**Folding crop-spraying drone, 10-litre class**

**Who needs it**
- Small farms and spraying contractors treat plots too wet, steep or small for a tractor. They buy from dealers, who also repair.
- One person brings it in a van, unfolds it and flies.

**The product**
- A four- to six-rotor spraying drone with arms that fold, a lift-out tank and a plug-in battery.
- 500 aircraft a year.

**Work**
- Payload: 10 litres, 10 kg.
- Take-off mass: 30 kg at most.
- Supply: 44.4 V; 3,500 W when hovering loaded, to suit field chargers.
- Full thrust: at least 1.5 times take-off weight.
- At least 8 minutes in the air on one battery, starting with a full tank.
- At least 4 l/min in total, with 3 bar at the nozzles, and no dripping after shut-off.

**Handling**
- Folded: within 950 mm long, 750 mm wide and 700 mm high.
- Folds and unfolds by hand, without tools or loose parts.
- Tank and battery lift out by hand, and cannot come free in flight.
- A dealer can exchange a damaged arm with hand tools.

**Surroundings**
- Sun, dust, spray drift and hosing down after work; IP65 is the aim.
- Touching down on one side first, at full load: allow twice the aircraft's weight.

**Must fit**
- 60 mm canister filler cap (S60 x 6), which dealers stock.

**Cost**
- Works cost €4,000 with battery, tooling spread over three years.

# The design

**1. What the limits mean in newtons and watts**

At 30 kg, four rotors carry 74 N each. The thrust reserve asks for 110 N each. For the structure I take 150 N a rotor, which bends an arm with 60 N m at a hinge 400 mm away. Touching down on one skid at twice the weight puts 294 N on each of its two legs.

**2. Four large rotors**

Six 22-inch rotors have 1.47 m² of disc, against 1.82 m² for four 30-inch ones. They need about 11 % more power to hover, and two more arms to unlock. Four 762 mm propellers win. Rotor centres stand 1050 mm apart across and 1089 mm along, which leaves 288 mm between discs.

The motor drives the propeller directly. At 100 rpm/V it gives 2.5 N m continuously, 5 N m at its peak and turns at 4440 rpm unloaded. At 30 kg a hover needs about 2.8 N m (597 W of ideal power, 65 % rotor efficiency, an estimated 3160 rpm). That exceeds the rating until 3 kg has been sprayed, about 40 s. The 110 N reserve needs about 4.2 N m at 3870 rpm.

**3. Arms that pass one above the other**

If all arms folded level, the two on each side would meet in the middle. They could be only about 240 mm long, with 26 mm between the discs. I roll each hinge axis 20° instead. Nose arms rise and tail arms drop at 16.6°, so all keep their 400 mm. Each tube snaps into a rubber-lined clip on the side beam. The blades fold back along the arms.

**4. A joint without play**

A latch on one side would leave the opposite side free to work loose. Here the arm's spigot swings into a half shell on the frame's stub. A screw collar then wedges both together on a 5° cone. Its thread lets go after five turns and it slides clear, still on the arm. Only friction of thread, cone and O-ring keeps it tight, which needs a vibration test.

Stub, socket and collar are glass-filled nylon. Milled aluminium would be stronger, but 12 such pieces an aircraft work against the cost aim. In the socket's thinnest ring, 39 over 35.1 mm, 51 N m gives 25 MPa. The hinge lugs are worse: an estimated 85 MPa at their roots. A break drops the aircraft, and a twofold margin is usual in moulded nylon. PA6-GF30, of which the collar is made, bears about 110 MPa and would leave 1.3. Stub and socket are therefore PA66+PA6I-GF50, a half-aromatic nylon that bears about 200 MPa when moist: 200 / 85 = 2.35 at 23 °C. Heat in the sun and fatigue are still to be worked in. The lugs go on the load rig first.

The arm is a 35 x 32 mm carbon tube. Its section modulus is 1268 mm³, so 60 N m gives 47 MPa.

**5. An open bay between two beams**

Two extruded 6063 beams, 20 x 52 mm and 656 mm long, leave a bay 220 mm wide. Laser-cut 2 mm decks above and below tie them to the cross beams and arm roots. The largest bending is about 82 N m a beam (150 N at 544 mm), under 20 MPa.

A battery on top of the tank would cover the filler, so they stand one behind the other. The tank's middle is 54 mm ahead of centre. The battery puts the dry aircraft's balance an estimated 20 mm behind centre, so emptying the tank moves it by 10 x 74 / 27 = 27 mm, little against 1089 mm between rotors.

Both loads rest by ledges on the beams. Flat turn-buttons lie over the ledges, so an upward pull has no ramp that could open them.

The tank is rotationally moulded HDPE with a 3 mm wall. Blow moulding would be faster, but its tool is hard to repay at 500 a year.

**6. Liquid outside, electrics inside**

The pump hangs under the nose. Hoses run beneath the frame and enter each arm root from below, outside the gland that closes the bay. Each nozzle sits under its rotor, with a check valve that opens at 0.5 bar.

At full throttle the aircraft draws 4 x 55 + 3 = 223 A, through a 250 A battery socket. Each motor line has an 80 A fuse on its board, which the 55 A peak loads to 69 %. Without it, a short in the line would rely on the battery's own protection and could start a fire. A short of 500 A overheats the 4 mm² lead in about 0.8 s; the fuse opens within 0.5 s. Whether it also breaks the pack's full short-circuit current is to be tested. The main pair runs in a PVC duct inside the right beam. Power and signal leads snake in the arm tube, which stores the slack for folding. The compass stands at the tip of the nose, about 120 mm from the nearer main terminal.

**7. Pods and rotors**

A die-cast body carries motor and controller on top of the tube, held by two straps and a long clamp. Dowels set the shafts upright. Two 6901 bearings carry a 12 mm shaft, and a circlip takes the thrust. Blade bolts are held in bars above and below the blade, so their threads take no bending.

**8. Landing on one side**

Each side is one bent 20 x 18 mm tube of 6061-T6, joined to the other by two crossbars. At the drilled section by the crossbar joint, 294 N x 103 mm on 212 mm³ is 143 MPa. With sideways bending (10 N m) and the axial load it is about 155 MPa. The bend below it sees 294 N x 130 mm on 270 mm³, or 142 MPa, and an estimated 170 MPa on its inner side because of the curve. The yield is 240.

**How the families are made**

- Decks, pan, cradle: laser, with two of them bent. No press tools at this volume.
- Beams, catch posts, controller lids: extruded, sawn and machined.
- Joints, brackets, trays: moulded nylon with draft. One stub and one socket serve all four corners, and one tray both ends.
- Covers: moulded ASA, for sun.
- Pod bodies, straps and clamps, motor bases and bells: die-cast. Base and bell are then turned at their fits.
- Lower hub bars: milled from 7075; the upper ones are laser-cut from 6061.
- Bought: motor windings and magnets, controllers, blades, carbon tubes, battery, pump, flow meter, avionics.

**Order of assembly**

1. Beams onto the lower decks; duct and glands into the beams; cross beams, root blocks and upper decks.
2. Stubs, cradle, clips and catch posts.
3. Boards, main leads and avionics, then pan with pump and meter, trays and landing gear.
4. Motors, pods and arms, with their leads and hoses; hang each arm on its hinge bolt.
5. Draw these leads and hoses into the frame, plug them in, close the glands and fit the covers.
6. Tank, battery and catches.

**Service:** an arm comes off at its hinge bolt, its power plug at its own end of the frame, its throttle plug at the flight controller in the nose, and its hose at a push-in union in the pan's open end.

**Check against the brief**

- 10 litres: about 10.2 by estimate. Little to spare; to be tested by filling.
- Take-off mass: not shown. It is an estimated 27 kg. A sum piece by piece comes nearer 28.2 kg, only 6 % below 30, before larger propellers and motors; to be summed again and weighed.
- 44.4 V: met, 12 cells of 3.7 V.
- 3,500 W: missed at the likelier 28.2 kg, and to be tested. With 58 % efficiency from battery to air, 27 kg needs 3.5 kW, 28.2 kg needs 3.8 kW and 30 kg needs 4.1 kW. Propellers of 33 inches are needed: 3.8 x 30 / 33 = 3.45 kW, inside by only 1 %, which the weight of larger propellers and motors may use up, for a tenth more torque and hotter motors: at 30 kg they exceed their rating until 5.4 kg has been sprayed, about 70 s, so motors rated for 3.1 N m are needed.
- Thrust reserve: to be tested; 4.2 N m needed (4.6 with 33 inches), 5 available.
- 8 minutes: to be tested. 80 % of 710 Wh gives 9.0 minutes at 3.8 kW, and 8.3 at 4.1 kW.
- Spray: four tips of 1.2 l/min give 4.8 l/min at 3 bar. The pressure is missed: the pump's 3.5 bar less the valve's 0.5 leaves nothing for losses in hoses, barbs and meter. The flow stays above 4 l/min down to 2.1 bar, which allows 0.9 bar of losses; that is to be tested. The pump must hold 4.8 l/min at 3.5 bar plus those losses, with its bypass set higher.
- Dripping: met by the check valves, which hold 0.5 bar against about 0.01 from the liquid's height.
- Folded size: met as drawn, at about 833 x 657 x 600 mm of 950 x 750 x 700.
- Folding by hand: met; nothing comes loose.
- Tank and battery: lifting out by hand is met, at about 11 kg full and 4.6 kg. Holding in flight is missed: the turn-buttons stay shut by spring friction alone, which vibration may overcome. Each needs a positive lock, released by hand, that an upward pull on tank or battery can't free. Its place on a post 18 mm wide, beside pivot and screws, has to be worked out.
- Arm exchange: met with hand tools. A nose arm needs one cover lifted; a tail arm needs both, because its throttle lead runs to the nose.
- One-sided landing: the tubes hold; the nylon leg sockets are to be drop-tested.
- IP65: missed. Each end tray has an open drain 12 mm wide, which needs a sealed vent, and in the nose a gland for the camera's lead too; the vented motors need coated windings and sealed bearings. Then it is to be tested, as are the plastics in sun and spray drift.
- S60 x 6 cap: met by the neck's 60 x 6 thread.
- €4,000: not costed; every piece must be priced, with tooling over 1,500 aircraft. Nylon joints, the rotomoulded tank, laser-cut decks and shared mouldings serve it.

**Weak spots:** the hinge lugs, motor heating on the flight out and until 5.4 kg has been sprayed, and the boards and main pair ahead of the motor fuses, where a short relies on the battery's own protection. That risks fire: main fuses must be added, for 223 A at the battery and 113 A in the main pair.

**Next** (none of this is in the model that follows yet, and release waits for all of it):

1. Draw the turn-buttons' lock, the main fuses, the trays' vents and the camera lead's gland, then test them, the hinge lugs, the collars and the motor fuses.
2. Measure the spray losses and choose the pump.
3. Choose the motors, check how the larger blades fold, then measure hover power, and motor heating with the tank kept full.

design.py (build123d, millimetres) builds the pieces and their assembly, and ends with product, the parts list, where each made piece names the folder of its shop programs. Its other words: bodies: what moves as one, the first standing still; joins: how the copies of a body hold; joints: a tree, each at 0 in the pose drawn; stops: copies that meet at the end of a range; cables: drawn only; order: each copy with the way it comes from, and how far; show: about six seconds of the product at work; bends: pressed aside as the other moves; carries: the load of its use; yearly: how many are made in a year; spec: the ratings, loads, sizes and flows of such a product; drives: what moves each axis; tools: tool points with their payload; balances: it walks, flies, swims or balances. Part 1 of 4:

FILE: design.py
"""Cross-folding spraying quadcopter, 10 litres, folded for transport. The tail is at -y, the nose at +y."""

import functools
import math
from collections import namedtuple

from build123d import *


# ---- Frame
AXIS_Z = 379  # the plane of the four stubs
BEAM_W, BEAM_H = 20, 52
BEAM_SIDE, BEAM_LAND, BEAM_WEB_H = 2, 4, 16  # thin walls, and lands wherever a screw goes in
SIDE_X = 130  # outer face of a side beam
BEAM_X, INNER_X = SIDE_X - BEAM_W / 2, SIDE_X - BEAM_W
END_Y, BAY_Y = 328, 222  # end of the beams, and of the open bay
BACK = BAY_Y - END_Y  # the bay's edge, from the beams' end
CROSS_Y = BACK + BEAM_W / 2
CROSS_L = 2 * INNER_X - 0.4
WINDOW_Y, WINDOW_L, WINDOW_H, WINDOW_R = 272, 52, 36, 6  # cable way through a side beam's inner wall
GUARD_T, GUARD_LIP = 1.2, 2.5  # rubber trim round its edge
GLAND_Y, GLAND_Z, GLAND_HOLE, GLAND_FACE = 269, 2, 25, 31  # a sealing gland in the outer wall parts the dry bay from the arm's wet bore
DUCT_L, DUCT_WALL, DUCT_TOP, DUCT_PLAY = 476, 1, 14.5, 0.4  # lines the right beam for the main leads
DECK_T = 2
DECK_TOP = BEAM_H / 2 + DECK_T
TAIL_DECK_Y, NOSE_DECK_Y = -34, BACK + BEAM_W  # inner edges of the top decks
BEAM_SCREW_Y = (CROSS_Y, -16)
CROSS_SCREW_X, COVER_SCREW_X = 100, 80
TRAY_SCREW = (88, -7)
M3_CLEAR, M4_CLEAR, RIVET_HOLE, PILOT = 3.4, 4.5, 3.3, 2.3  # PILOT takes a 2.9 thread-forming screw
TAP_DRILL = {3: 2.5, 4: 3.3, 5: 4.2, 6: 5, 8: 6.8}
GROMMET_HOLE, GROMMET_BORE, GROMMET_LIP = 12, 8, 2
PLUG_HOLE, SPLIT_BORE = 20, 10  # an XT60 plug passes the bare hole, and a split grommet then closes it round the lead
KEY_X = 22  # gussets in the bay's front corners, which only the tank's rounder end passes
DRAFT, FINE_DRAFT = 1.5, 0.6

# ---- Arm root: u runs out along the arm from the foot of the hinge pin, v toward the pin, h along it
ROOT_X, ROOT_Y = 197.5, 315
SWEEP, ROLL = 35, 20
PIN_V, PIN_D, PIN_BOSS = 27, 6.1, 7
FOLD = 180 - math.degrees(math.atan(1 / (math.tan(math.radians(SWEEP)) * math.cos(math.radians(ROLL)))))  # brings the arm parallel to the beam
BLOCK_W, BLOCK_FACE = 54, -37
RING_D, RING_FACE, RING_SCREW_U = 51, -22.5, -30
SEAT_D, SEAT_END, BLOCK_BORE = 44, -57.5, 36
FLANGE_T, FLANGE_END, FLANGE_SCREW = 3, END_Y - 1, (END_Y - 6.5, 15)
BLOCK_SCREWS = [(-41, 23), (-65, 23), (-92, 23), (-46, -23)]
ANTENNA_U = -64
HOSE_WAY, HOSE_WAY_D = (-76.5, 7), 14  # the hose comes up from outside here, beyond the gland, and the bore drains past it
HOSE_BUSH = (12.6, 17, 11)  # bore, flange and length of the rubber bush in that hole
BLOCK_DIMPLE, BLOCK_DIMPLE_D = (-41.5, 9), 4.5
STUB_D, STUB_TIP, STUB_OPEN, STUB_EDGE = 49.5, 56, -8.5, 8
SHELL_R = (20.05, 20.8)  # the half shell's seat, at its root and at the tip
SHELL_ROOT = -19
INSERT_HOLE, INSERT_L, INSERT_FLANGE = 4, 5, (7, 0.8)  # flanged M3 inserts, set from the bore; the root block bears on their ends
INSERT_R, STUB_SCREW_HOLE = SEAT_D / 2 - 0.1, 3.2
STUB_RINGS, STUB_GROOVE = (19, 23, 27), (1.8, 0.7)
WEDGE_TIP_R, WEDGE_ANGLE, WEDGE_GRIP = 22.6, 5, 0.02  # one cone on the half shell and the socket's lands; the collar is drawn tight on both
LANDS_U, LAND_W = (34, 42.5, 51), 4
LOCK_D, LOCK_PITCH, LOCK_U, LOCK_CORE = 42, 2, (64, 76), 39.85  # M42 x 2, all round the socket, beyond the stub's tip
FORK_H = 24.9
LUG_FRONT, LUG_TOE, LUG_FOOT, LUG_COVE = 7.8, 17.5, 9, 3  # a hinge lug's front, the end of its foot, and the foot's radii along and across the arm
FORK_REAR, KNUCKLE_KNEE = -16, 16.5  # the fork leans back onto the stub's ring; the height at which a knuckle's foot slopes away
SOCKET_U, SOCKET_LIP, SOCKET_BORE, KNUCKLE_H = (-7.5, LOCK_U[1]), 32, 35.1, (15.7, 20)
COLLAR_D, COLLAR_U, COLLAR_GRIP = 57, (12, LOCK_U[1]), (9, 7, 30)
COLLAR_TRAVEL, COLLAR_SPARE = 48, 3  # it can run 3 past its seat before it meets fork, tip or ring, which takes up 0.5 of wear on the diameter
COLLAR_RING, RING_GROOVE_W, RING_GLAND = (39, 2), 4, 42.3  # an O-ring in the thread's relief, squeezed radially, so that the collar can't shake loose
TUBE_D, TUBE_WALL, TUBE_U = 35, 1.5, (-4, 441)
MOTOR_U = 400
CLOCK_PIN, CLOCK_HOLE, CLOCK_PRESS = (3, 8), 3.05, 2.98  # dowels that clock socket and pod on the tube, so that all four shafts stand upright
CLOCK_U, CLOCK_X = 20, 30

# ---- Clip bracket: the origin is on the folded tube, x outward, y away from the beam
CLIP_U = 257
CLIP_BORE, CLIP_SLEEVE, CLIP_L, CLIP_HEAD = 40.6, 46.6, 36, 28.5
CLIP_MOUTH = (-70, 80)
LINER_BORE, LINER_THROAT, LINER_LIP_R = 34.7, 34.2, 1.5  # squeezes the tube
BRACKET_T, BRACKET_WEB, BRACKET_RIB = 16, 2.5, 2.2
BRACKET_FOOT, BRACKET_SCREWS = (4, 42, 38), (15, 13)
BRACKET_RIBS_X = (-33, -53, -73)

# ---- Pod: the origin is on the tube under the motor, x out along the arm, z up the motor's shaft
POD_Z, POD_PAD_Z, POD_W, POD_X = 17, 23.5, 43, (-111, 36)
TUB_END, TUB_TOP, CAST_WALL = -47, 38, 2.5
STRAP_X, STRAP_W, STRAP_T, STRAP_TOP = (-101, -65), 20, 2.5, 16
CLAMP_X, CLAMP_SCREW_X, CLAMP_GROOVES = (-31, 36), (-22, 28), (-6, 18.5)
EAR_Y, EAR_W, EAR_T = 23.5, 7, 5.5
GUSSET_X, GUSSET = (3.3, 7.3), [(27, STRAP_TOP), (26.4, 2, 12), (21, -11, 12), (8, -17.5)]  # one on each side of a screw's head, from the ear down round the U
KEEL_W, KEEL_Z = 17, -28
LEAD_SLOT = (-73.5, 28, 9)  # middle, length and width of the way from the tube to the controller
HOSE_HOLE = 12
LID_T, LID_FINS, FIN_PITCH, FIN_T, FIN_H = 2.5, 5, 5.5, 1.6, 5.5
LID_SCREWS = [(x, y) for x in (POD_X[0] + 4.5, TUB_END - 4.5) for y in (-16.5, 16.5)]
MOTOR_SCREWS = [(x, y) for x in (-13, 13) for y in (-13, 13)]
MOTOR_SCREW_Z = 19.5
CAP_D, CAP_X, CAP_SCREW_Z, LAMP_D, CAP_RIBS = 41, (36, 43.5), -24, 12, (0, 180, 240, 300)
NOZZLE_FLANGE, NOZZLE_Z, BARB_Z = (26, 30, 3), -35, -11
NOZZLE_SCREW_X, NOZZLE_SCREW_Z, SPIGOT_HOLE, SPIGOT_TOP = 14.5, -32, 10, -17
BARB_D, BARB_NECK = 5.4, (4.6, 3.15)  # for 6 x 4 polyurethane hose
FERRULE = (7, 7.8, 5.5)  # crimped on outside the arm; hose and ferrule then go in through the spigot's hole

# ---- Motor and propeller
MOTOR_D = 87
BASE_FOOT_R, BASE_RIM_Z, BASE_VENTS = 24, (34.5, 37), 30
STATOR_D, STATOR_BORE, STATOR_Z, STATOR_SLOTS, POLES = 81, 30, (38.5, 58.5), 36, 42
BEARING = (12, 24, 6)  # 6901
BEARING_Z, LIP_BORE = (POD_PAD_Z, 52), 21
BASE_TOP = 60
RING_Z, RING_BORE = (37.7, 63), 84.6
BELL_TOP, BELL_VENTS = 69, 20
SHAFT_HEAD, SHAFT_END, CIRCLIP = (16, 2.5), 21, (11.5, 1)
HUB_L, HUB_W, HUB_T, HUB_PAD = 76, 24, 6, (26, 3)
HUB_SCREWS = [(x, y) for x in (-7.5, 7.5) for y in (-9, 9)]
PIVOT_R, PIVOT_D, BLADE_ROOT, WASHER_T, TOP_BAR_T = 26, 8, (24, 9.6), 0.8, 4
PIVOT_SEAT, PIVOT_BOSS = 4, (13, 4)  # the bolt's shoulder sits in both bars, so that its thread takes no shear or bending
SHOULDER_L, SHOULDER_THREAD = 20, (6, 1, 7)  # leaves 0.8 for a wave washer of 1.6, whose force is the blade's friction
BLADE_Z = BELL_TOP + HUB_T + WASHER_T + BLADE_ROOT[1] / 2
TOP_BAR_Z = BLADE_Z + BLADE_ROOT[1] / 2 + WASHER_T
# Blade stations: distance from the pivot, leading edge (y, z), trailing edge (y, z), thickness
BLADE = [(7, (7.5, 0), (-9, 0), 9), (24, (11, 1.5), (-17, -2.5), 8.5), (46, (17, 5.5), (-35, -9), 7), (74, (20, 8), (-43, -14.5), 6.5), (110, (21, 8), (-42.5, -12.5), 5.8),
         (150, (21, 8), (-39.5, -9), 5), (195, (20, 8), (-36, -5), 4.2), (240, (19, 8), (-31.5, -1), 3.5), (280, (17.5, 8.5), (-27.5, 2), 2.9), (315, (15, 9), (-24, 4.5), 2.3),
         (340, (10, 9), (-21.5, 6.5), 1.7), (355, (1, 9), (-20, 7.5), 1.2)]

# ---- Covers and trays: the origin is at the beams' end, on the stubs' plane
COVER_END, COVER_R, COVER_WALL, COVER_DRAFT = 84, 50, 2.5, 1
RIM_Z, RIM_KNEE, RIM_RISE = -17.5, 26, 13
CANOPY_TOP, CANOPY_KNEE, CANOPY_LOW = 62, 22, 52.5
WELL_W, WELL_END, WELL_Z = 90, -73.5, 42  # a closed well for the battery's plug, which drains into the bay
GASKET_T, GASKET_W = 1, 6
COVER_FOOT = DECK_TOP + 0.8 * GASKET_T
SEAL_T, SEAL_W, SEAL_LAND_Z = 4, 6, 38.8  # foam between the connector board and a land under the well's floor, squeezed to 2.8
# Hood stations: y, crown height, crown half width, its foot's half width and height, the shoulders' height
HOOD = [(BACK - 4, 98.7, 38, 49, 73, 62), (-40, 96, 37, 48, 71.5, 62), (25, 80, 34, 47, 66, 61), (COVER_END + 6, 55, 30, 46, 53, 51)]
RECESS_DEEP, RECESS_X, RECESS_Z, RECESS_RIBS_X = 12, 66, 60, (22, 55)
BLANK_W, BLANK_TOP, BLANK_R, BLANK_PANEL = 66, 48, 14, 37.5
POST_XY, POST_TOP = (104, 45), 44
TRAY_FOOT_X, TRAY_SLOT_X = 108, (48, 80)
TRAY_GAP, TRAY_SEAL = 0.6, (1, 6)  # foam tape between a tray's rim and its cover
MOUNT_W, MOUNT_END, MOUNT_SCREW = 46, 76, (14, -18)  # the camera block under a tray

# ---- Landing gear
LEG_D, LEG_WALL, LEG_SPLAY, LEG_RAKE, LEG_BEND_R = 20, 1, 10.2, 12, 60
LEG_Y, LEG_KNEE = 195, 55
TRACK, FOOT_D, FOOT_ARC, FOOT_L = 353, 35, 92, 70
LEG_SOCKET_D, LEG_SOCKET_L, LEG_STOP, LEG_FLANGE_L, LEG_FLANGE_T = 26, 27, 4, 48, 3.5
LEG_SCREWS = [(x, y) for x in (-5, 5) for y in (-19, 19)]
LEG_CLAMP = (16.5, 21, 5.5)
SLIT = 1.5
CROSSBAR_D, CROSSBAR_Z, CROSSBAR_GAP = 16, 206, 12.5
TEE_RING_D, TEE_RING_L, TEE_L, TEE_BOLT_X, TEE_BOSS_Z, TEE_BOLT_UP = 24, 21, 36, 18.5, 12.2, 5
TEE_SLEEVE_D, TEE_GAP = 19.5, 0.8  # a wall that fills
TEE_EAR = (15, 24, 3)  # middle, diameter and thickness of the ear round the crossbar's bolt

# ---- Battery and tank
BATTERY_W, BATTERY_Y, BATTERY_Z = 196, (-221, -116), (229, 425, 457)
BATTERY_RIB, BATTERY_SEAM_X = 15, 31
BATTERY_PLAY, PLUG_PLAY = 1, 0.6  # on every side in the bay; the plug's mouth centres the socket's head, which floats 1.5 each way
BATTERY_GUIDE_L, BATTERY_LEDGE_L = 40, 92
HAND_WELL, HAND_ROOM, HAND_BAR = (96, -35, 40), 30, (22, 4.5, 450)  # width and ends of the well under the handle; the bar's width, thickness and height
LEDGE_Z, LEDGE_X = 424, SIDE_X - 0.5  # both rest on the beams
TANK_W, TANK_Y, TANK_Z, TANK_WALL, LEDGE_R = 194, (-109.5, 218), (249, 439), 3, 4  # 4 free at each end, for 1 % of scatter and the sun's heat
TANK_GUIDE_X, TANK_GUIDE_Z = INNER_X - 2.5, 358
TANK_CORNERS, TANK_LEDGE_L = (10, 34), 240  # radii at the rear and the front
SUMP_L, SUMP_SLOPE = 32, 10
TANK_FOOT, TANK_FOOT_D, TANK_FOOT_Z = (70, 110), 14, 228.5
GRIP_WELL, HANDLE, FILLER_Y = (84, 150, 413), (22, 132, 10, 35), 122  # the handle's width, length, thickness and finger room
GUTTER_W = 16  # it drains the handle's well through the tank's rear end
NECK_D, NECK_H, NECK_PITCH, NECK_MOUTH, OUTLET_D = 60, 13, 6, 50, 16  # S60 x 6 canister neck
CATCH_W, CATCH_REACH, CATCH_T, CATCH_FIN, CATCH_HEEL = 16, 34, 3.5, (3, 14), 6.5  # a turn-button over a ledge
CATCH_Z, CATCH_PLAY, CATCH_RANGE = LEDGE_Z + 0.6, 0.3, [-3, 92]  # its underside; its gap to the bolt's head, and to the stop that it meets shut and open
CATCH_SHOULDER, CATCH_THREAD, CATCH_SPRING = 10, 9, (8.5, 12, 2.4)  # a wave spring, 4.3 free, presses with 40 N under its bolt's head and keeps it where it is set
CATCH_POST_W, CATCH_POST_Y, CATCH_POST_STEP, CATCH_STOP, CATCH_SCREW_Y = 18, (-16, 20), 8, (3.4, 4), (-11.5, 15.5)  # from the pivot
NOTCH_L = CATCH_POST_Y[1] - CATCH_POST_Y[0] + 2.4  # a post stands in a notch in the middle of each ledge, and so locates the tank lengthwise
CRADLE_T, CRADLE_H, CRADLE_WING, CRADLE_RIVETS, CRADLE_RIVET_Z = 1.5, 48, 32, (13, 25), -15
PAN_W, PAN_T, PAN_DEEP, PAN_Y = 222, 2, 22, (-88, -15)
PAN_VENTS_X, PAN_VENT_Z = (-66, 0, 66), -15.5
PUMP_SCREWS = [(x, y) for x in (-54, 54) for y in (-78, -26)]
METER_SCREWS = [(0, -76), (0, -46)]
METER_Z, METER_INLET = -40.5, (-8, -39)
UNION_AT, UNION_L, UNION_PITCH, UNION_T = (92, -69), 38, 13, 15  # a Y union is screwed down in each open end of the pan, its release rings outward
HOSE_D, FEED_D, SUCTION_D = 6, 8, 12  # to the nozzles, from the pump, and from the tank
HOSE_CLIP, HOSE_CLIP_T, HOSE_X = (5, 110), 1.2, 135.5  # the tail's hoses run outside, under the beams' outer edges

# ---- Electrics
BOARD_T, BOARD_CORNER = 2, 4
STACK = [(x, y) for x in (-20, 20) for y in (-76, -20)]
FRONT_POSTS = [(-30, 18), (30, 18)]  # tie the antenna tray's tongue to the plate below
STANDOFF, TIERS = 20, 3
POWER_BOARD, POWER_BOARD_Y = (90, 100), -33
TERMINAL_X, TERMINAL_Y, TERMINAL = 35, (-56, -74), (13, 8)  # plus, then minus: this way round, the main leads' field opposes that of the motors' leads at the compass
TERMINAL_PIN, TERMINAL_PITCH = 1.5, 2.54  # sixteen pins round a square
SOCKET_X, SOCKET_Y, LINK_SOCKET = 31, (-38, -19), (36, -58)  # nose motors, pump and avionics; tail motors
SOCKET_PIN_X, SOCKET_PITCH, SOCKET_PIN, PLUGGED_L = 2, 7.2, 2.7, 31  # XT60PW
PLATE, PLATE_Y, PLATE_T = (70, 112), -27, 2
GNSS_Y, GNSS_TRAY_END = 47, 76  # the compass stands at the tip of the nose, far from the power board's terminals
LINK_BOARD, LINK_BOARD_Y, LINK_STANDOFF = (100, 64), -70, 6
LINK_POSTS = [(x, y) for x in (-44, 44) for y in (-80, -44)]
BLADE_SOCKET, BLADE_SOCKET_Y, BLADE_PITCH, BLADES_A_POLE, POLE_GAP = (66, 14, 14), -86, 5.5, 5, 9
BLADE_PIN, BLADE_PIN_ROWS, SENSE_PIN = 2, (-2.5, 2.5), 1
FUSE, FUSE_SPOT, LINK_FUSE_SPOT = (12, 8, 6), (14, SOCKET_Y[0]), (10, -62)  # one in the plus line of each motor, on the board that feeds it
LINK_LEAD, LINK_LEAD_HOLE = (24, -52), 4.5
LEAD_GROMMET, MOTOR_GROMMET = (-82, -33), (82, LINK_SOCKET[1])
BOOT_WALL, BOOT_L, BOOT_H = 1.2, 22, 17.7  # covers a terminal, its screw and its lug
MOTOR_AMPS, PUMP_AMPS, AVIONICS_AMPS = 55, 2.5, 0.5  # at their peak
MAIN_D, MAIN_Y, MAIN_Z = 7, 260, (2, 9.2)  # the main leads: where they leave the beam, and the heights of plus and minus
LANES = (7, 1, -4.2, -9.5)  # plus, minus, throttle and hose, one above the other through root block, stub, hinge and tube
ARM_WAYS, COAX_WAYS = [(LANES[0], 4.5), (LANES[1], 4.5), (LANES[2], 3)], [(12, 2), (-8.2, 2)]  # heights and diameters in a beam's gland
DECK_WAYS = [(6.5, 3), (1.2, 5), (-3.6, 2)]  # flow meter, pump and its throttle, along x in the nose deck's gland
POST_D, POST_H, POST_FLANGE, POST_STUD, POST_BORE = 22, 19, (24, 6), 10, 4
POST_THREAD, POST_RELIEF, POST_MOUTH = (8, 1.25), (6.2, 2), (12, 1, 8, 11)  # the mouth's thread, its length and the hole's depth


# ---------------------------------------------------------------- modelling aids
def sin(degrees):
    return math.sin(math.radians(degrees))


def cos(degrees):
    return math.cos(math.radians(degrees))


def tan(degrees):
    return math.tan(math.radians(degrees))


def level(z, down=False):
    """A level sketch plane at that height; down turns it over about x."""
    return Plane((0, 0, z), (1, 0, 0), (0, 0, -1 if down else 1))


def across(y):
    """A sketch plane of x and z at that y; it extrudes toward -y."""
    return Plane.XZ.offset(-y)


def along(x):
    """A sketch plane of y and z at that x; it extrudes toward +x."""
    return Plane.YZ.offset(x)


def rect(x0, x1, y0, y1, r=0):
    return [(x0, y0, r), (x1, y0, r), (x1, y1, r), (x0, y1, r)]


def both_sides(half):
    """An outline from its +x half."""
    return [*half, *((-x, *rest) for x, *rest in reversed(half))]


def anticlockwise(corners):
    corners = [(*c, 0)[:3] for c in corners]
    area = sum(a[0] * b[1] - b[0] * a[1] for a, b in zip(corners, corners[1:] + corners[:1]))
    return corners if area > 0 else corners[::-1]


def inset(corners, by):
    """The outline moved inward, its corner radii kept concentric."""
    corners, moved = anticlockwise(corners), []
    for a, (x, y, r), b in zip(corners[-1:] + corners, corners, corners[1:] + corners[:1]):
        p, q = Vector(x - a[0], y - a[1]).normalized(), Vector(b[0] - x, b[1] - y).normalized()
        shift = Vector(-p.Y - q.Y, p.X + q.X) * (by / (1 + p.dot(q)))
        moved.append((x + shift.X, y + shift.Y, r and max(r - math.copysign(1, p.cross(q).Z) * by, 0.3)))
    return moved


def outline(corners, plane=Plane.XY):
    """A sketch through corners (x, y) or (x, y, radius)."""
    corners, spans = anticlockwise(corners), []
    for a, (x, y, r), b in zip(corners[-1:] + corners, corners, corners[1:] + corners[:1]):
        at = Vector(x, y)
        p, q = (Vector(a[:2]) - at).normalized(), (Vector(b[:2]) - at).normalized()
        half = p.get_angle(q) / 2
        spans.append((at + p * (r / tan(half)), at + (p + q).normalized() * (r / sin(half) - r), at + q * (r / tan(half))) if r else (at,))
    with BuildSketch(plane) as sketch:
        with BuildLine():
            for span, following in zip(spans, spans[1:] + spans[:1]):
                if len(span) > 1:
                    ThreePointArc(*span)
                if (following[0] - span[-1]).length > 1e-6:
                    Line(span[-1], following[0])
        make_face()
    return sketch.sketch


def pad(plane, corners, height, draft=0, mode=Mode.ADD):
    """Extrudes an outline; with draft it narrows as it rises."""
    if draft:
        return loft([outline(corners, plane), outline(inset(corners, height * tan(draft)), plane.offset(height))], ruled=True, mode=mode)
    return extrude(outline(corners, plane), height, dir=plane.z_dir, mode=mode)


def pocket(plane, corners, depth, draft=0):
    return pad(plane, corners, depth, draft, Mode.SUBTRACT)


def turned(profile, at=(0, 0, 0), axis=(0, 0, 1), mode=Mode.ADD):
    """Revolves (radius, height) corners about an axis."""
    frame = Plane(at, z_dir=axis)
    return revolve(outline(profile, Plane(at, frame.x_dir, -frame.y_dir)), Axis(at, axis), mode=mode)


def peg(at, axis, d, height, draft=0, mode=Mode.ADD):
    return turned([(0, 0), (d / 2, 0), (d / 2 - height * tan(draft), height), (0, height)], at, axis, mode)


def bore(at, axis, d, depth, draft=0):
    return peg(at, axis, d, depth, draft, Mode.SUBTRACT)


Drilling = namedtuple("Drilling", "at along d depth tap thread", defaults=(0, 0))
X, Y, Z = Vector(1, 0, 0), Vector(0, 1, 0), Vector(0, 0, 1)


def tapped(at, way, size, thread, depth=None):
    return Drilling(tuple(at), tuple(way), TAP_DRILL[size], depth or thread + 2, size, thread)


def drill(holes):
    """Cuts drilled and tapped holes, each with its drill's point."""
    cutters = []
    for h in holes:
        mouth = [(h.tap / 2, -1), (h.tap / 2, h.thread), (h.d / 2, h.thread)] if h.tap else [(h.d / 2, -1)]
        cutters.append(turned([(0, -1), *mouth, (h.d / 2, h.depth), (0, h.depth + 0.3 * h.d)], h.at, h.along, Mode.PRIVATE))
    add(cutters, mode=Mode.SUBTRACT)


def mirrored(points):
    return [(s * x, y) for x, y in points for s in (1, -1)]


# ---------------------------------------------------------------- the four corners
# Tail right, tail left, nose right, nose left. A tail arm drops as it folds, a nose arm rises.
CORNERS = [(1, -1), (-1, -1), (1, 1), (-1, 1)]
CORNER_NAMES = ["tail right", "tail left", "nose right", "nose left"]
FRAME = Pos(0, 0, AXIS_Z)
TAIL, NOSE = FRAME * Rot(0, 0, 180) * Pos(0, END_Y), FRAME * Pos(0, END_Y)


def frame_at(origin, x_dir, z_dir):
    return Location(Plane(origin, x_dir, z_dir))


def point(place, *at):
    return (place * Pos(*at)).position


def way(place, direction):
    return point(place, *direction) - place.position


def corner_frames(sx, sy):
    """Root block, stub, folded arm, and the arm's frame that stands upright when it is open."""
    root, u = (sx * ROOT_X, sy * ROOT_Y, AXIS_Z), (sx * cos(SWEEP), sy * sin(SWEEP), 0)
    block = frame_at(root, u, (0, 0, -sx * sy))
    stub = block * Rot(-sx * ROLL, 0, 0)
    arm = stub * Pos(0, PIN_V) * Rot(0, 0, FOLD) * Pos(0, -PIN_V)
    return block, stub, arm, arm * stub.inverse() * frame_at(root, u, Z)


BLOCKS, STUBS, ARMS, FOLDED_ARMS = zip(*(corner_frames(*c) for c in CORNERS))
PODS = [arm * Pos(MOTOR_U, 0) for arm in FOLDED_ARMS]


def on_deck(u, t):
    """A point of the nose right root block, from the beams' end."""
    at = point(NOSE.inverse() * BLOCKS[2], u, t)
    return at.X, at.Y


def in_block(x, y):
    """A point of the frame's plan, in the root block."""
    at = point(BLOCKS[2].inverse(), x, y, AXIS_Z)
    return at.X, at.Y


def block_side(t, x=SIDE_X):
    """Where the root block's side at t meets the beam's face."""
    return (x - ROOT_X - t * sin(SWEEP)) / cos(SWEEP), t


CLIP_CENTRE = point(ARMS[2], CLIP_U, 0)
ARM_SLOPE = math.degrees(math.asin(way(ARMS[2], X).Z))
CLIP_FOOT_X, CLIP_FOOT_Y = SIDE_X - CLIP_CENTRE.X, (AXIS_Z - CLIP_CENTRE.Z) / cos(ARM_SLOPE)
CLIPS = [frame_at(point(arm, CLIP_U, 0), (sx, 0, 0), (sx * X).cross(sy * Vector(0, sin(ARM_SLOPE), cos(ARM_SLOPE)))) for arm, (sx, sy) in zip(ARMS, CORNERS)]
CLIP_SCREWS = [(CLIP_FOOT_Y + a * BRACKET_SCREWS[0], b * BRACKET_SCREWS[1]) for a in (1, -1) for b in (1, -1)]

LEG_TOP_X = TRACK / 2 - (AXIS_Z - BEAM_H / 2 - FOOT_D / 2) * tan(LEG_SPLAY)
LEG_H = (AXIS_Z - BEAM_H / 2 - FOOT_D / 2) / cos(LEG_SPLAY) - LEG_STOP
SKID_Y = LEG_Y + (LEG_H - LEG_KNEE) * tan(LEG_RAKE)
TEE_H = (CROSSBAR_Z - FOOT_D / 2) / cos(LEG_SPLAY)
TEE_X, TEE_Y = TRACK / 2 - TEE_H * sin(LEG_SPLAY), SKID_Y - TEE_H * tan(LEG_RAKE)
TEE_LEAN = math.degrees(math.asin(cos(LEG_RAKE) * sin(LEG_SPLAY)))
CROSSBAR_L = 2 * round(TEE_X - CROSSBAR_GAP)
LEGS = {sx: frame_at((sx * TRACK / 2, 0, FOOT_D / 2), Y, (-sx * sin(LEG_SPLAY), 0, cos(LEG_SPLAY))) for sx in (1, -1)}
TEES = [frame_at((sx * TEE_X, sy * TEE_Y, CROSSBAR_Z), (-sx, 0, 0), (-sx * X).cross(way(LEGS[sx], (-sy * sin(LEG_RAKE), 0, cos(LEG_RAKE))))) for sx, sy in CORNERS]
TEE_UP = Vector(sin(TEE_LEAN), cos(TEE_LEAN), 0)
TEE_OUT = [Z if way(tee, Z).Y * sy > 0 else -Z for tee, (_, sy) in zip(TEES, CORNERS)]  # the side of each tee that faces its end of the frame
TEE_BOLTS = [TEE_UP * TEE_BOLT_UP, TEE_BOLT_X * X]  # through the leg, and through the crossbar
BATTERY_MID, TANK_MID = sum(BATTERY_Y) / 2, sum(TANK_Y) / 2
CRADLE_Y = BATTERY_Y[1] + BATTERY_PLAY + CRADLE_T
CATCH_NAMES = [f"{side} {load} catch" for load in ("battery", "tank") for side in ("right", "left")]
CATCH_POSTS = [FRAME * Pos(sx * BEAM_X, y, BEAM_H / 2) * Rot(0, 0, 90 - 90 * sx) * Pos(0, -sum(CATCH_POST_Y) / 2) for y in (BATTERY_MID, TANK_MID) for sx in (1, -1)]


# ---------------------------------------------------------------- frame
BEAM_SECTION = rect(-BEAM_W / 2, BEAM_W / 2, -BEAM_H / 2, BEAM_H / 2, 0.8)
ROOM_X, ROOM_Z, LAND_X = BEAM_W / 2 - BEAM_SIDE, BEAM_H / 2 - BEAM_LAND, BEAM_W / 2 - BEAM_LAND
CROSS_ROOM = rect(-ROOM_X, ROOM_X, -ROOM_Z, ROOM_Z, 1.5)
BEAM_ROOM = [(x, s * z, r) for s in (1, -1) for x, z, r in [(ROOM_X, BEAM_WEB_H / 2 - 2, 1), (LAND_X, BEAM_WEB_H / 2, 1), (LAND_X, ROOM_Z, 1.5), (-ROOM_X, ROOM_Z, 1.5)][::s]]


def land_holes(spots, side):
    return [tapped((x, y, side * BEAM_H / 2), -side * Z, 3, BEAM_LAND + 1.5) for x, y in spots]


BEAM_SIDE_HOLES = [*((s * FLANGE_SCREW[0], t * FLANGE_SCREW[1]) for s in (1, -1) for t in (1, -1)),
                   *((round(p.Y, 2), round(p.Z - AXIS_Z, 2)) for clip in CLIPS[::2] for p in (point(clip, CLIP_FOOT_X, *s) for s in CLIP_SCREWS))]
BEAM_RIVETS = [(CRADLE_Y - y, CRADLE_RIVET_Z) for y in CRADLE_RIVETS]
BEAM_DECK_SPOTS = [(0, s * (END_Y + y)) for s in (1, -1) for y in BEAM_SCREW_Y]
BEAM_POST_SPOTS = [(0, point(post, 0, y).Y) for post in CATCH_POSTS[::2] for y in CATCH_SCREW_Y]
BEAM_UNDER_SPOTS = [*((x, s * LEG_Y + y) for s in (1, -1) for x, y in LEG_SCREWS), *((HOSE_CLIP[0], s * HOSE_CLIP[1]) for s in (1, -1))]
BEAM_HOLES = land_holes(BEAM_DECK_SPOTS + BEAM_POST_SPOTS, 1) + land_holes(BEAM_DECK_SPOTS + BEAM_UNDER_SPOTS, -1)
WINDOW = rect(-WINDOW_L / 2, WINDOW_L / 2, -WINDOW_H / 2, WINDOW_H / 2, WINDOW_R)
CROSS_HOLES = [h for side in (1, -1) for h in land_holes([(0, s * y) for s in (1, -1) for y in (CROSS_SCREW_X, COVER_SCREW_X)], side)]


def make_right_side_beam():
    with BuildPart() as beam:
        pad(across(END_Y), BEAM_SECTION, 2 * END_Y)
        pocket(across(END_Y), BEAM_ROOM, 2 * END_Y)
        for s in (1, -1):
            pocket(along(-BEAM_W), [(s * WINDOW_Y + y, z, r) for y, z, r in WINDOW], BEAM_W)
            bore((0, s * GLAND_Y, GLAND_Z), X, GLAND_HOLE, BEAM_W)
            bore((0, s * GLAND_Y, GLAND_Z), X, GLAND_FACE, ROOM_X)  # faced down to the thin wall, for the gland's lip
        drill([tapped((BEAM_W / 2, y, z), -X, 3, BEAM_LAND + 1.5) for y, z in BEAM_SIDE_HOLES] + BEAM_HOLES)
        drill([Drilling((-BEAM_W / 2, y, z), tuple(X), RIVET_HOLE, BEAM_SIDE + 1) for y, z in BEAM_RIVETS])
    return beam.part


def make_left_side_beam():
    with BuildPart() as beam:
        add(mirror(make_right_side_beam(), Plane.YZ, mode=Mode.PRIVATE))
    return beam.part


DUCT_SIDE, DUCT_KEY, DUCT_WEB = LAND_X - DUCT_PLAY, ROOM_X - DUCT_PLAY, BEAM_WEB_H / 2 - DUCT_PLAY
DUCT_SECTION = [(-ROOM_X, -DUCT_WEB, 1.5), (DUCT_SIDE, -DUCT_WEB, 1.5), (DUCT_KEY, 2 - DUCT_WEB, 1.5), (DUCT_KEY, DUCT_WEB - 2, 1.5), (DUCT_SIDE, DUCT_WEB, 0.5), (DUCT_SIDE, DUCT_TOP, 1.5), (-ROOM_X, DUCT_TOP, 1.5)]


def make_lead_duct():
    """Keyed between the beam's lands, it keeps the main leads off the metal, the screws and the rivets"""
    with BuildPart() as duct:
        pad(across(DUCT_L / 2), DUCT_SECTION, DUCT_L)
        pocket(across(DUCT_L / 2), inset(DUCT_SECTION, DUCT_WALL), DUCT_L)
    return duct.part


def make_cross_beam():
    with BuildPart() as beam:
        pad(across(CROSS_L / 2), BEAM_SECTION, CROSS_L)
        pocket(across(CROSS_L / 2), CROSS_ROOM, CROSS_L)
        drill(CROSS_HOLES)
    return beam.part


DECK_SCREWS = mirrored([*((BEAM_X, y) for y in BEAM_SCREW_Y), (CROSS_SCREW_X, CROSS_Y), *(on_deck(*s) for s in BLOCK_SCREWS)])
COVER_SCREWS, CROSS_SPOTS, TRAY_SCREWS = mirrored([(COVER_SCREW_X, CROSS_Y)]), mirrored([(CROSS_SCREW_X, CROSS_Y)]), mirrored([TRAY_SCREW])
ANTENNA_SPOTS = mirrored([on_deck(ANTENNA_U, 0)])
HOSE_SPOTS = mirrored([on_deck(*HOSE_WAY)])
TAIL_GROMMETS, TAIL_PLUG_HOLES = mirrored([LINK_LEAD]), mirrored([MOTOR_GROMMET])


def deck(inner_edge, holes, key=()):
    """A deck ties the cross beam, both side beams and two root blocks together."""
    wing = [*key, (SIDE_X, BACK, 2), (*on_deck(*block_side(BLOCK_W / 2)), 2), (*on_deck(BLOCK_FACE, BLOCK_W / 2), 1), (*on_deck(BLOCK_FACE, -BLOCK_W / 2), 1),
            (*on_deck(*block_side(-BLOCK_W / 2, SIDE_X + FLANGE_T)), 2), (SIDE_X + FLANGE_T, 0, 2)]
    with BuildPart() as plate:
        with BuildSketch():
            add(outline(both_sides(wing + ([(INNER_X, 0, 2), (INNER_X, inner_edge, 8)] if inner_edge else []))))
            for spots, d in [(DECK_SCREWS + COVER_SCREWS, M3_CLEAR), *holes]:
                with Locations(*spots):
                    Circle(d / 2, mode=Mode.SUBTRACT)
        extrude(amount=DECK_T)
    return plate.part


def make_tail_top_deck():
    return deck(TAIL_DECK_Y, [(TAIL_GROMMETS, GROMMET_HOLE), (TAIL_PLUG_HOLES, PLUG_HOLE), (LINK_POSTS, M3_CLEAR)])


def make_tail_bottom_deck():
    return deck(None, [(TRAY_SCREWS, M3_CLEAR), (HOSE_SPOTS, HOSE_WAY_D + 1)])


def make_nose_top_deck():
    return deck(NOSE_DECK_Y, [(ANTENNA_SPOTS, 8.4)], [(INNER_X - KEY_X, BACK, 2), (INNER_X, BACK - KEY_X, 2), (INNER_X + 6, BACK - KEY_X, 2), (INNER_X + 6, BACK, 2)])


def make_nose_bottom_deck():
    return deck(None, [(TRAY_SCREWS + STACK, M3_CLEAR), (ANTENNA_SPOTS, 8.4), (HOSE_SPOTS, HOSE_WAY_D + 1), ([LEAD_GROMMET], PLUG_HOLE)])


def block_section(face):
    return [(*block_side(BLOCK_W / 2), 0.5), (face, BLOCK_W / 2, 0.5), (face, -BLOCK_W / 2, 0.5), (*block_side(-BLOCK_W / 2, SIDE_X + FLANGE_T), 2),
            (*in_block(SIDE_X + FLANGE_T, FLANGE_END), 0.5), (*in_block(SIDE_X, FLANGE_END), 0.5)]


def ring_ways(hand):
    """Outward directions of the three screws that locate a stub."""
    return [way(Rot(-hand * ROLL, 0, 0), d) for d in STUB_WAYS]


def block_holes(hand):
    to_beam = Vector(-cos(SWEEP), -sin(SWEEP), 0)
    return [*(tapped((u, t, s * BEAM_H / 2), -s * Z, 3, 7.5) for s in (1, -1) for u, t in BLOCK_SCREWS),
            *(tapped((ANTENNA_U, 0, s * BEAM_H / 2), -s * Z, 8, 11, 14) for s in (1, -1)),
            *(Drilling((*HOSE_WAY, s * BEAM_H / 2), tuple(-s * Z), HOSE_WAY_D, 14) for s in (1, -1)),  # a block serves nose and tail either way up; the top deck shuts the upper hole
            Drilling((BLOCK_DIMPLE[0], -BLOCK_W / 2, hand * BLOCK_DIMPLE[1]), tuple(Y), BLOCK_DIMPLE_D, 0.5),
            *(Drilling((*in_block(SIDE_X, FLANGE_SCREW[0]), s * FLANGE_SCREW[1]), tuple(-to_beam), M3_CLEAR, FLANGE_T + 0.5) for s in (1, -1)),
            *(Drilling(tuple(RING_SCREW_U * X + d * RING_D / 2), tuple(-d), STUB_SCREW_HOLE, 5) for d in ring_ways(hand))]


def make_right_root_block():
    with BuildPart() as block:
        pad(level(-BEAM_H / 2), block_section(BLOCK_FACE), BEAM_H)
        peg((BLOCK_FACE, 0, 0), X, RING_D, RING_FACE - BLOCK_FACE)
        turned([(0, -110), (BLOCK_BORE / 2, -110), (BLOCK_BORE / 2, SEAT_END), (SEAT_D / 2, SEAT_END), (SEAT_D / 2, RING_FACE - 0.5), (SEAT_D / 2 + 0.5, RING_FACE), (0, RING_FACE)],
               axis=X, mode=Mode.SUBTRACT)
        drill(block_holes(1))
    return block.part


def make_left_root_block():
    with BuildPart() as block:
        add(mirror(make_right_root_block(), Plane.XY, mode=Mode.PRIVATE))
    return block.part


CRADLE_SLOTS = [(x, z) for x in (-62, 0, 62) for z in (-13, 0, 13)]
CRADLE_SLOT = (44, 6)


def make_battery_cradle():
    """The slotted wall between battery and tank"""
    t = CRADLE_T
    with BuildPart() as cradle:
        pad(level(-CRADLE_H / 2), both_sides([(INNER_X, 0, 2 * t), (INNER_X, CRADLE_WING), (INNER_X - t, CRADLE_WING), (INNER_X - t, t, t)]), CRADLE_H)
        with BuildSketch(Plane.XZ):
            with Locations(*CRADLE_SLOTS):
                SlotOverall(*CRADLE_SLOT)
        extrude(amount=-t, mode=Mode.SUBTRACT)
        for y in CRADLE_RIVETS:
            bore((-SIDE_X, y, CRADLE_RIVET_Z), X, RIVET_HOLE, 2 * SIDE_X)
    return cradle.part


PAN_FLANGE_END = (BACK + 2, 0)
UNION_SPOTS = mirrored([UNION_AT])
PAN_CUT_HOLES = [(COVER_SCREWS + TRAY_SCREWS + CROSS_SPOTS + METER_SCREWS + UNION_SPOTS, M3_CLEAR), (PUMP_SCREWS, M4_CLEAR)]
PAN_HOLES = [Drilling((METER_INLET[0], PAN_Y[1], METER_INLET[1] + DECK_TOP), tuple(-Y), 9, PAN_T + 1), Drilling((*LEAD_GROMMET, -PAN_DEEP), tuple(Z), PLUG_HOLE, PAN_T + 1),
             *(Drilling((x, y, PAN_VENT_Z), tuple(s * Y), M3_CLEAR, PAN_T + 1) for x in PAN_VENTS_X for y, s in zip(PAN_Y, (1, -1)))]


def make_pump_pan():
    """The channel under the nose deck: the flow meter lies in it and the pump hangs from it."""
    t, (a, b), (start, end) = PAN_T, PAN_Y, PAN_FLANGE_END
    section = [(start, 0), (a + t, 0, 2 * t), (a + t, t - PAN_DEEP, t), (b - t, t - PAN_DEEP, t), (b - t, 0, 2 * t), (end, 0),
               (end, -t), (b, -t, t), (b, -PAN_DEEP, 2 * t), (a, -PAN_DEEP, 2 * t), (a, -t, t), (start, -t)]
    with BuildPart() as pan:
        pad(along(-PAN_W / 2), section, PAN_W)
        for spots, d in PAN_CUT_HOLES:
            for spot in spots:
                bore((*spot, 1), -Z, d, PAN_DEEP + 2)
        drill(PAN_HOLES)
    return pan.part


CATCH_POST_H, CATCH_HUB_H = CATCH_Z - AXIS_Z - BEAM_H / 2, CATCH_SHOULDER - CATCH_PLAY
CATCH_SEAT_Z = CATCH_SHOULDER - CATCH_SPRING[2]
CATCH_POST_HOLES = [tapped((0, 0, CATCH_POST_H), -Z, SHOULDER_THREAD[0], CATCH_THREAD + 2, CATCH_THREAD + 5),
                    *(Drilling((0, y, CATCH_POST_STEP), tuple(-Z), M3_CLEAR, CATCH_POST_STEP + 1) for y in CATCH_SCREW_Y)]


def catch_post_section(lead_in=1.5):
    (rear, front), step, top, (thick, high) = CATCH_POST_Y, CATCH_POST_STEP, CATCH_POST_H, CATCH_STOP
    hub, stop = CATCH_W / 2, CATCH_W / 2 + CATCH_PLAY
    return [(rear, 0, 0.5), (front, 0, 0.5), (front, step - lead_in, 0.5), (front - lead_in, step, 0.5), (stop + thick, step, 0.5), (stop + thick, top + high, 0.5), (stop, top + high, 0.5), (stop, top, 0.3),
            (-hub, top, 0.5), (-hub, step, 0.5), (rear + lead_in, step, 0.5), (rear, step - lead_in, 0.5)]


def make_catch_post():
    """Stands on a side beam, in the notch of a ledge, with the catch's pivot and its stop"""
    with BuildPart() as post:
        pad(along(-CATCH_POST_W / 2), catch_post_section(), CATCH_POST_W)
        drill(CATCH_POST_HOLES)
    return post.part


def make_bay_catch():
    """A turn-button. Shut, it lies flat over the ledge of battery or tank, so that no pull can open it; turned outward it stays open, and both hands are free to lift"""
    half, (fin, high) = CATCH_W / 2, CATCH_FIN
    with BuildPart() as catch:
        pad(level(0), [(half, -CATCH_REACH, 4), (half, half, half), (-CATCH_HEEL, half, 0.5), (-half, 2, 3), (-half, -CATCH_REACH, 4)], CATCH_T, FINE_DRAFT)
        peg((0, 0, 0), Z, CATCH_W - 0.6, CATCH_HUB_H, FINE_DRAFT)
        blade = pad(level(0), rect(-fin / 2, fin / 2, 1 - CATCH_REACH, 0), high + 1, FINE_DRAFT, Mode.PRIVATE)
        add(blade & pad(along(-half), [(0, 0), (0, CATCH_HUB_H - 0.5), (-half - 1.5, CATCH_HUB_H - 0.5), (-half - 7, high, 3), (2 - CATCH_REACH, high, 3), (1.5 - CATCH_REACH, 0)], CATCH_W, mode=Mode.PRIVATE))
        bore((0, 0, CATCH_SEAT_Z), Z, CATCH_SPRING[1] + 0.2, CATCH_SPRING[2], -FINE_DRAFT)
        bore((0, 0, CATCH_SEAT_Z), -Z, PIVOT_D + 0.4, CATCH_SEAT_Z, FINE_DRAFT)
    return catch.part


# ---------------------------------------------------------------- hinge
def shell_r(u):
    return SHELL_R[0] + (SHELL_R[1] - SHELL_R[0]) * (u - SHELL_ROOT) / (STUB_TIP - SHELL_ROOT)


def wedge_r(u):
    return WEDGE_TIP_R + (STUB_TIP - u) * tan(WEDGE_ANGLE)


def wedge_u(r):
    return STUB_TIP - (r - WEDGE_TIP_R) / tan(WEDGE_ANGLE)


def eye(rear, knee):
    """The flank of a lug. It rises from the parting to a round top about the pin; in front, at the height knee, its foot runs out under the collar."""
    tops, body = [], STUB_D / 2
    for u, side in ((LUG_FRONT, 1), (rear, -1)):
        lean = math.degrees(math.atan2(side * u, PIN_V) - math.asin(PIN_BOSS / math.hypot(u, PIN_V)))
        tops.append((u - side * (PIN_V + PIN_BOSS) * tan(lean), PIN_V + PIN_BOSS, PIN_BOSS))
    heel = LUG_FRONT + (tops[0][0] - LUG_FRONT) * knee / tops[0][1]
    flank = pad(level(-30), [(rear, 0), (LUG_TOE, 0), (LUG_TOE - STUB_EDGE * tan(DRAFT), STUB_EDGE), (heel, knee, LUG_FOOT), *tops], 60, mode=Mode.PRIVATE)
    room = [(0, RING_FACE), (2 * body, RING_FACE), (2 * body, LUG_FRONT - body * tan(DRAFT)), (body, LUG_FRONT, LUG_COVE), (body, STUB_TIP), (0, STUB_TIP)]
    return flank & turned(room, axis=X, mode=Mode.PRIVATE)


UP_V = Plane((0, 0, 0), X, Y)  # u and -h, rising along v
PIN_HOLE = Drilling((0, PIN_V, FORK_H), tuple(-Z), PIN_D, 2 * FORK_H + 1)
STUB_WAYS = (-Y, Z, -Z)
STUB_HOLES = [Drilling(tuple(RING_SCREW_U * X + d * SEAT_D / 2), tuple(-d), INSERT_HOLE, INSERT_L + 1) for d in STUB_WAYS]
STUB_END = SEAT_END + 0.5
STUB_THROAT = [(u, s * (shell_r(u) + 0.1)) for u, s in ((STUB_OPEN + 0.1, -1), (STUB_TIP + 2, -1), (STUB_TIP + 2, 1), (STUB_OPEN + 0.1, 1))]  # the spigot swings in here


RING_GROOVE_U = LOCK_U[0] - RING_GROOVE_W
LOCK_STOCK = 0.25  # left on the mouldings' turned faces
CLOCK_HOLES = [Drilling(tuple(CLOCK_U * X + up * shell_r(CLOCK_U)), tuple(-up), CLOCK_HOLE, 4) for up in (way(arm.inverse() * pod, Z) for arm, pod in zip(ARMS, PODS))]  # one for each corner

def make_stub(drilled=True):
    """A ringed stub that ends in a tapered half shell, with the fork of the hinge."""
    seat, body, (wide, deep) = SEAT_D / 2 - 0.05, STUB_D / 2, STUB_GROOVE
    rings = [p for u in STUB_RINGS for p in ((body, u - wide / 2), (body - deep, u - wide / 4), (body - deep, u + wide / 4), (body, u + wide / 2))]
    flat = INSERT_R - INSERT_L + (RING_SCREW_U - STUB_END) * tan(FINE_DRAFT)
    with BuildPart() as stub:
        turned([(0, STUB_END), (seat - 0.8, STUB_END), (seat, STUB_END + 0.8), (seat, RING_FACE), (body, RING_FACE), *rings, (body, wedge_u(body)), (WEDGE_TIP_R, STUB_TIP), (0, STUB_TIP)], axis=X)
        pocket(UP_V.offset(STUB_EDGE), rect(STUB_OPEN, STUB_TIP + 5, -30, 30), 20, -DRAFT)
        for s in (1, -1):
            cheek = pad(UP_V, rect(-25, 25, s * (shell_r(0) - 0.4), s * FORK_H), PIN_V + 8, FINE_DRAFT, Mode.PRIVATE)
            add(cheek & eye(FORK_REAR, STUB_EDGE))
        room = turned([(0, STUB_END), (BLOCK_BORE / 2 + 0.4, STUB_END), (BLOCK_BORE / 2, SHELL_ROOT - 1), (0, SHELL_ROOT - 1)], axis=X, mode=Mode.PRIVATE)
        add(room & pad(along(STUB_END), rect(-flat, SEAT_D, -flat, flat), -STUB_END, FINE_DRAFT, Mode.PRIVATE), mode=Mode.SUBTRACT)  # with flats for the inserts' flanges
        turned([(0, SHELL_ROOT - 1), (BLOCK_BORE / 2, SHELL_ROOT - 1), (SHELL_R[0], SHELL_ROOT), (SHELL_R[1], STUB_TIP), (0, STUB_TIP)], axis=X, mode=Mode.SUBTRACT)
        pocket(UP_V, STUB_THROAT, PIN_V + 8, -FINE_DRAFT)
        if drilled:
            drill([PIN_HOLE, *STUB_HOLES])
    return stub.part


def make_arm_socket(machined=True):
    """The spigot, pinned and bonded on the arm tube, with the knuckles of the hinge, the lands for the collar's cone and the whole lock thread."""
    (root, end), stock, groove = SOCKET_U, LOCK_STOCK * (not machined), COLLAR_RING[0] / 2
    floor, mouth, lock = SOCKET_BORE / 2 - 4.4 * stock, SOCKET_BORE / 2 - stock, LOCK_D / 2 + stock
    nose = [(lock, RING_GROOVE_U), (groove, RING_GROOVE_U), (groove, LOCK_U[0]), (lock, LOCK_U[0]), (lock, end - 1.3), (lock - 1.3, end)] if machined else [(lock, end)]
    with BuildPart() as socket:
        turned([(0, root), (shell_r(0) - 0.9, root), (shell_r(-3) - 0.12, -3), (shell_r(CLOCK_U) - 0.02, CLOCK_U), (shell_r(STUB_TIP) - 0.02, STUB_TIP), (lock, STUB_TIP + 1), *nose, (0, end)], axis=X)
        for s in (1, -1):
            cheek = pad(UP_V, rect(-25, 25, s * KNUCKLE_H[0], s * KNUCKLE_H[1]), PIN_V + 8, FINE_DRAFT, Mode.PRIVATE)
            add(cheek & eye(root + 0.15, KNUCKLE_KNEE))
        cone = turned([(0, 0), (wedge_r(0) + stock, 0), (WEDGE_TIP_R + stock, STUB_TIP), (0, STUB_TIP)], axis=X, mode=Mode.PRIVATE)
        for u in LANDS_U:  # they fill the open side of the half shell
            add(cone & pad(UP_V, rect(u, u + LAND_W, 0.5 - KNUCKLE_H[1], KNUCKLE_H[1] - 0.5), STUB_D / 2 + 1, FINE_DRAFT, Mode.PRIVATE))
        turned([(0, root), (SOCKET_LIP / 2 + 1, root), (SOCKET_LIP / 2, TUBE_U[0] - 1), (SOCKET_LIP / 2 + 0.3, TUBE_U[0]), (floor, TUBE_U[0]), (mouth, end - 0.5), (mouth + 0.5 * machined, end), (0, end)],
               axis=X, mode=Mode.SUBTRACT)
        if machined:
            drill([PIN_HOLE, *CLOCK_HOLES])
    return socket.part


COLLAR_MOUTH_R = STUB_D / 2 + 0.2
NUT_U, CONE_END = LOCK_U[0] + COLLAR_SPARE - 1, STUB_TIP + COLLAR_SPARE
COLLAR_SEAT = [(COLLAR_MOUTH_R, wedge_u(COLLAR_MOUTH_R + WEDGE_GRIP)), (wedge_r(CONE_END) - WEDGE_GRIP, CONE_END), (RING_GLAND / 2, CONE_END + 1.5), (RING_GLAND / 2, NUT_U)]


def make_lock_collar(machined=True):
    """A union nut: it screws along the socket, and its cone squeezes half shell and spigot together."""
    (face, tail), outer, (wide, high, long) = COLLAR_U, COLLAR_D / 2, COLLAR_GRIP
    if machined:
        inside = [*COLLAR_SEAT, (LOCK_D / 2, NUT_U), (LOCK_D / 2, tail)]
    else:
        core = LOCK_CORE / 2 - LOCK_STOCK
        inside = [COLLAR_SEAT[0], *((r - LOCK_STOCK - 0.05 * k, u - 0.1) for k, (r, u) in enumerate(COLLAR_SEAT[1:])), (core, NUT_U - 0.1), (core - 0.15, tail)]
    with BuildPart() as collar:
        turned([(0, face), (outer, face), (outer - 0.5, face + long), (outer - 3.2, CONE_END + 2), (outer - 4.5, tail, 1.5), (0, tail)], axis=X)
        pad(along(face), rect(-outer - high, 2 - outer, -wide / 2, wide / 2, 1), long, 1)  # thumb lug
        pocket(along(face + 3), rect(-outer - high - 2, -outer - 0.2, -1.3, 1.3), long, -1)
        turned([(0, face), (COLLAR_MOUTH_R + 0.7, face), (COLLAR_MOUTH_R + 0.2, face + 0.6), *inside, (0, tail)], axis=X, mode=Mode.SUBTRACT)
    return collar.part


def clip_mouth():
    a, b = CLIP_MOUTH
    return [(0, 0), (50 * cos(a), 50 * sin(a)), (60, 0), (50 * cos(b), 50 * sin(b))]


def make_clip_bracket():
    """A latticed arm from the beam's side to a C that takes the folded tube."""
    (foot_t, foot_l, foot_w), fx, fy, half = BRACKET_FOOT, CLIP_FOOT_X, CLIP_FOOT_Y, BRACKET_T / 2
    heel, toe, chin, brow = Vector(fx + 1.5, fy + 8), Vector(fx + 11, fy - 20), Vector(-13, -CLIP_HEAD), Vector(-17, CLIP_HEAD)
    band = [(fx + 1.5, toe.Y), (toe.X, toe.Y), (chin.X, chin.Y, 10), (16, -CLIP_HEAD), (16, CLIP_HEAD), (brow.X, brow.Y, 24), (heel.X, heel.Y)]

    def on(a, b, x):
        return a + (b - a) * ((x - a.X) / (b.X - a.X))

    ribs = [(on(heel, brow, x) - Y, on(toe, chin, x + 9) + Y) for x in BRACKET_RIBS_X] + [(Vector(fx + 3, fy - 10), Vector(-16, -13))]
    ribs += [(Vector(22 * cos(a), 22 * sin(a)), Vector(27.5 * cos(a), 27.5 * sin(a))) for a in (CLIP_MOUTH[0] - 2, CLIP_MOUTH[1] + 2, 255, 120)]
    with BuildPart() as bracket:
        pad(Plane.XY, band, half, DRAFT)
        pocket(level(BRACKET_WEB / 2), inset(band, BRACKET_RIB + 0.3), half, -DRAFT)
        for a, b in ribs:
            side = (b - a).normalized().cross(Z) * (BRACKET_RIB / 2)
            pad(Plane.XY, [tuple(p)[:2] for p in (a - side, a + side, b + side, b - side)], half - 0.5, DRAFT)
        peg((0, 0, 0), Z, CLIP_SLEEVE, CLIP_L / 2, 1)
        pad(Plane.XY, rect(fx - 2, fx + foot_t + 0.15, fy - foot_l / 2, fy + foot_l / 2), foot_w / 2, FINE_DRAFT)
        pocket(level(-1), rect(fx - 5, fx, fy - foot_l, fy + foot_l), foot_w)  # flat on the beam
        bore((0, 0, 0), Z, CLIP_BORE, CLIP_L, -FINE_DRAFT)
        pocket(Plane.XY, clip_mouth(), CLIP_L, -FINE_DRAFT)
        mirror(about=Plane.XY)
        for y, z in CLIP_SCREWS:
            bore((fx, y, z), X, M3_CLEAR, foot_t + 0.5)
    return bracket.part


def make_clip_liner():
    """Its round lips flare to lead the tube in and out."""
    throat = LINER_THROAT / 2
    neck = math.sqrt((LINER_BORE / 2) ** 2 - throat ** 2)
    with BuildPart() as liner:
        with BuildSketch():
            Circle(CLIP_BORE / 2 - 0.02)
            Circle(LINER_BORE / 2, mode=Mode.SUBTRACT)
            flare = [(0, throat), (neck + 1, throat, LINER_LIP_R), (neck + 9, throat + 8)]
            add(outline([*flare, *((x, -y, *r) for x, y, *r in reversed(flare))]), rotation=sum(CLIP_MOUTH) / 2, mode=Mode.SUBTRACT)
            add(outline(clip_mouth()), mode=Mode.SUBTRACT)
        extrude(amount=CLIP_L / 2, both=True)
    return liner.part


# ---------------------------------------------------------------- pod
EARS = [(x, s * EAR_Y) for x in (*STRAP_X, *CLAMP_SCREW_X) for s in (1, -1)]
POD_HOLES = [*(tapped((x, y, POD_PAD_Z), -Z, 3, POD_PAD_Z - POD_Z + 1.5) for x, y in EARS), *(tapped((x, y, TUB_TOP), -Z, 3, 7) for x, y in LID_SCREWS)]
POD_PIN_HOLE = Drilling((CLOCK_X, 0, POD_PAD_Z), tuple(-Z), CLOCK_PRESS, CLOCK_PIN[1])
SADDLES_X = (-104, -54, -26, CLOCK_X)


def make_pod_body(drilled=True):
    """Motor pad and controller tub in one casting, which sits on the tube."""
    half, (rear, front) = POD_W / 2, POD_X
    floor = POD_Z + 3
    with BuildPart() as body:
        pad(level(POD_Z), rect(rear, front, -half, half, 4), POD_PAD_Z - POD_Z, DRAFT)
        pad(level(POD_Z), rect(rear, TUB_END, -half, half, 4), TUB_TOP - POD_Z, DRAFT)
        for x in (*STRAP_X, *CLAMP_SCREW_X):
            pad(level(POD_Z), rect(x - EAR_W / 2, x + EAR_W / 2, -EAR_Y - EAR_W / 2, EAR_Y + EAR_W / 2, 1.5), POD_PAD_Z - POD_Z, DRAFT)
        for x in SADDLES_X:
            pad(level(POD_Z, down=True), rect(x - 2, x + 2, -16, 16, 1), 7, DRAFT)
        room = pad(level(TUB_TOP, down=True), rect(rear + CAST_WALL + 0.3, TUB_END - CAST_WALL - 0.3, CAST_WALL + 0.3 - half, half - CAST_WALL - 0.3, 2), TUB_TOP - floor, 2, Mode.PRIVATE)
        add(room - [peg((x, y, floor - 1), Z, 8, TUB_TOP, 2, Mode.PRIVATE) for x, y in LID_SCREWS], mode=Mode.SUBTRACT)
        pocket(level(TUB_TOP + 1, down=True), rect(TUB_END - 8, TUB_END + 3, -13.2, 13.2), TUB_TOP + 1 - POD_PAD_Z - 0.5, 3)  # the phase leads leave here
        pocket(level(POD_PAD_Z, down=True), rect(TUB_END + 2, -BASE_FOOT_R - 3, -17, 17, 2), POD_PAD_Z - floor, 3)
        bore((0, 0, POD_PAD_Z), -Z, LIP_BORE + 0.5, POD_PAD_Z - floor, 3)  # room for the circlip; its rim backs the lower bearing
        x, long, wide = LEAD_SLOT
        pocket(level(floor, down=True), rect(x - long / 2, x + long / 2, -wide / 2, wide / 2, 4), 4, 3)
        for x, y in MOTOR_SCREWS:
            turned([(0, POD_Z), (4.2, POD_Z), (4, MOTOR_SCREW_Z), (2.4, MOTOR_SCREW_Z), (2.25, POD_PAD_Z), (0, POD_PAD_Z)], (x, y, 0), mode=Mode.SUBTRACT)
        bore((rear - 1, 0, 0), X, TUBE_D, front - rear + 2)
        if drilled:
            drill([*POD_HOLES, POD_PIN_HOLE])
    return body.part
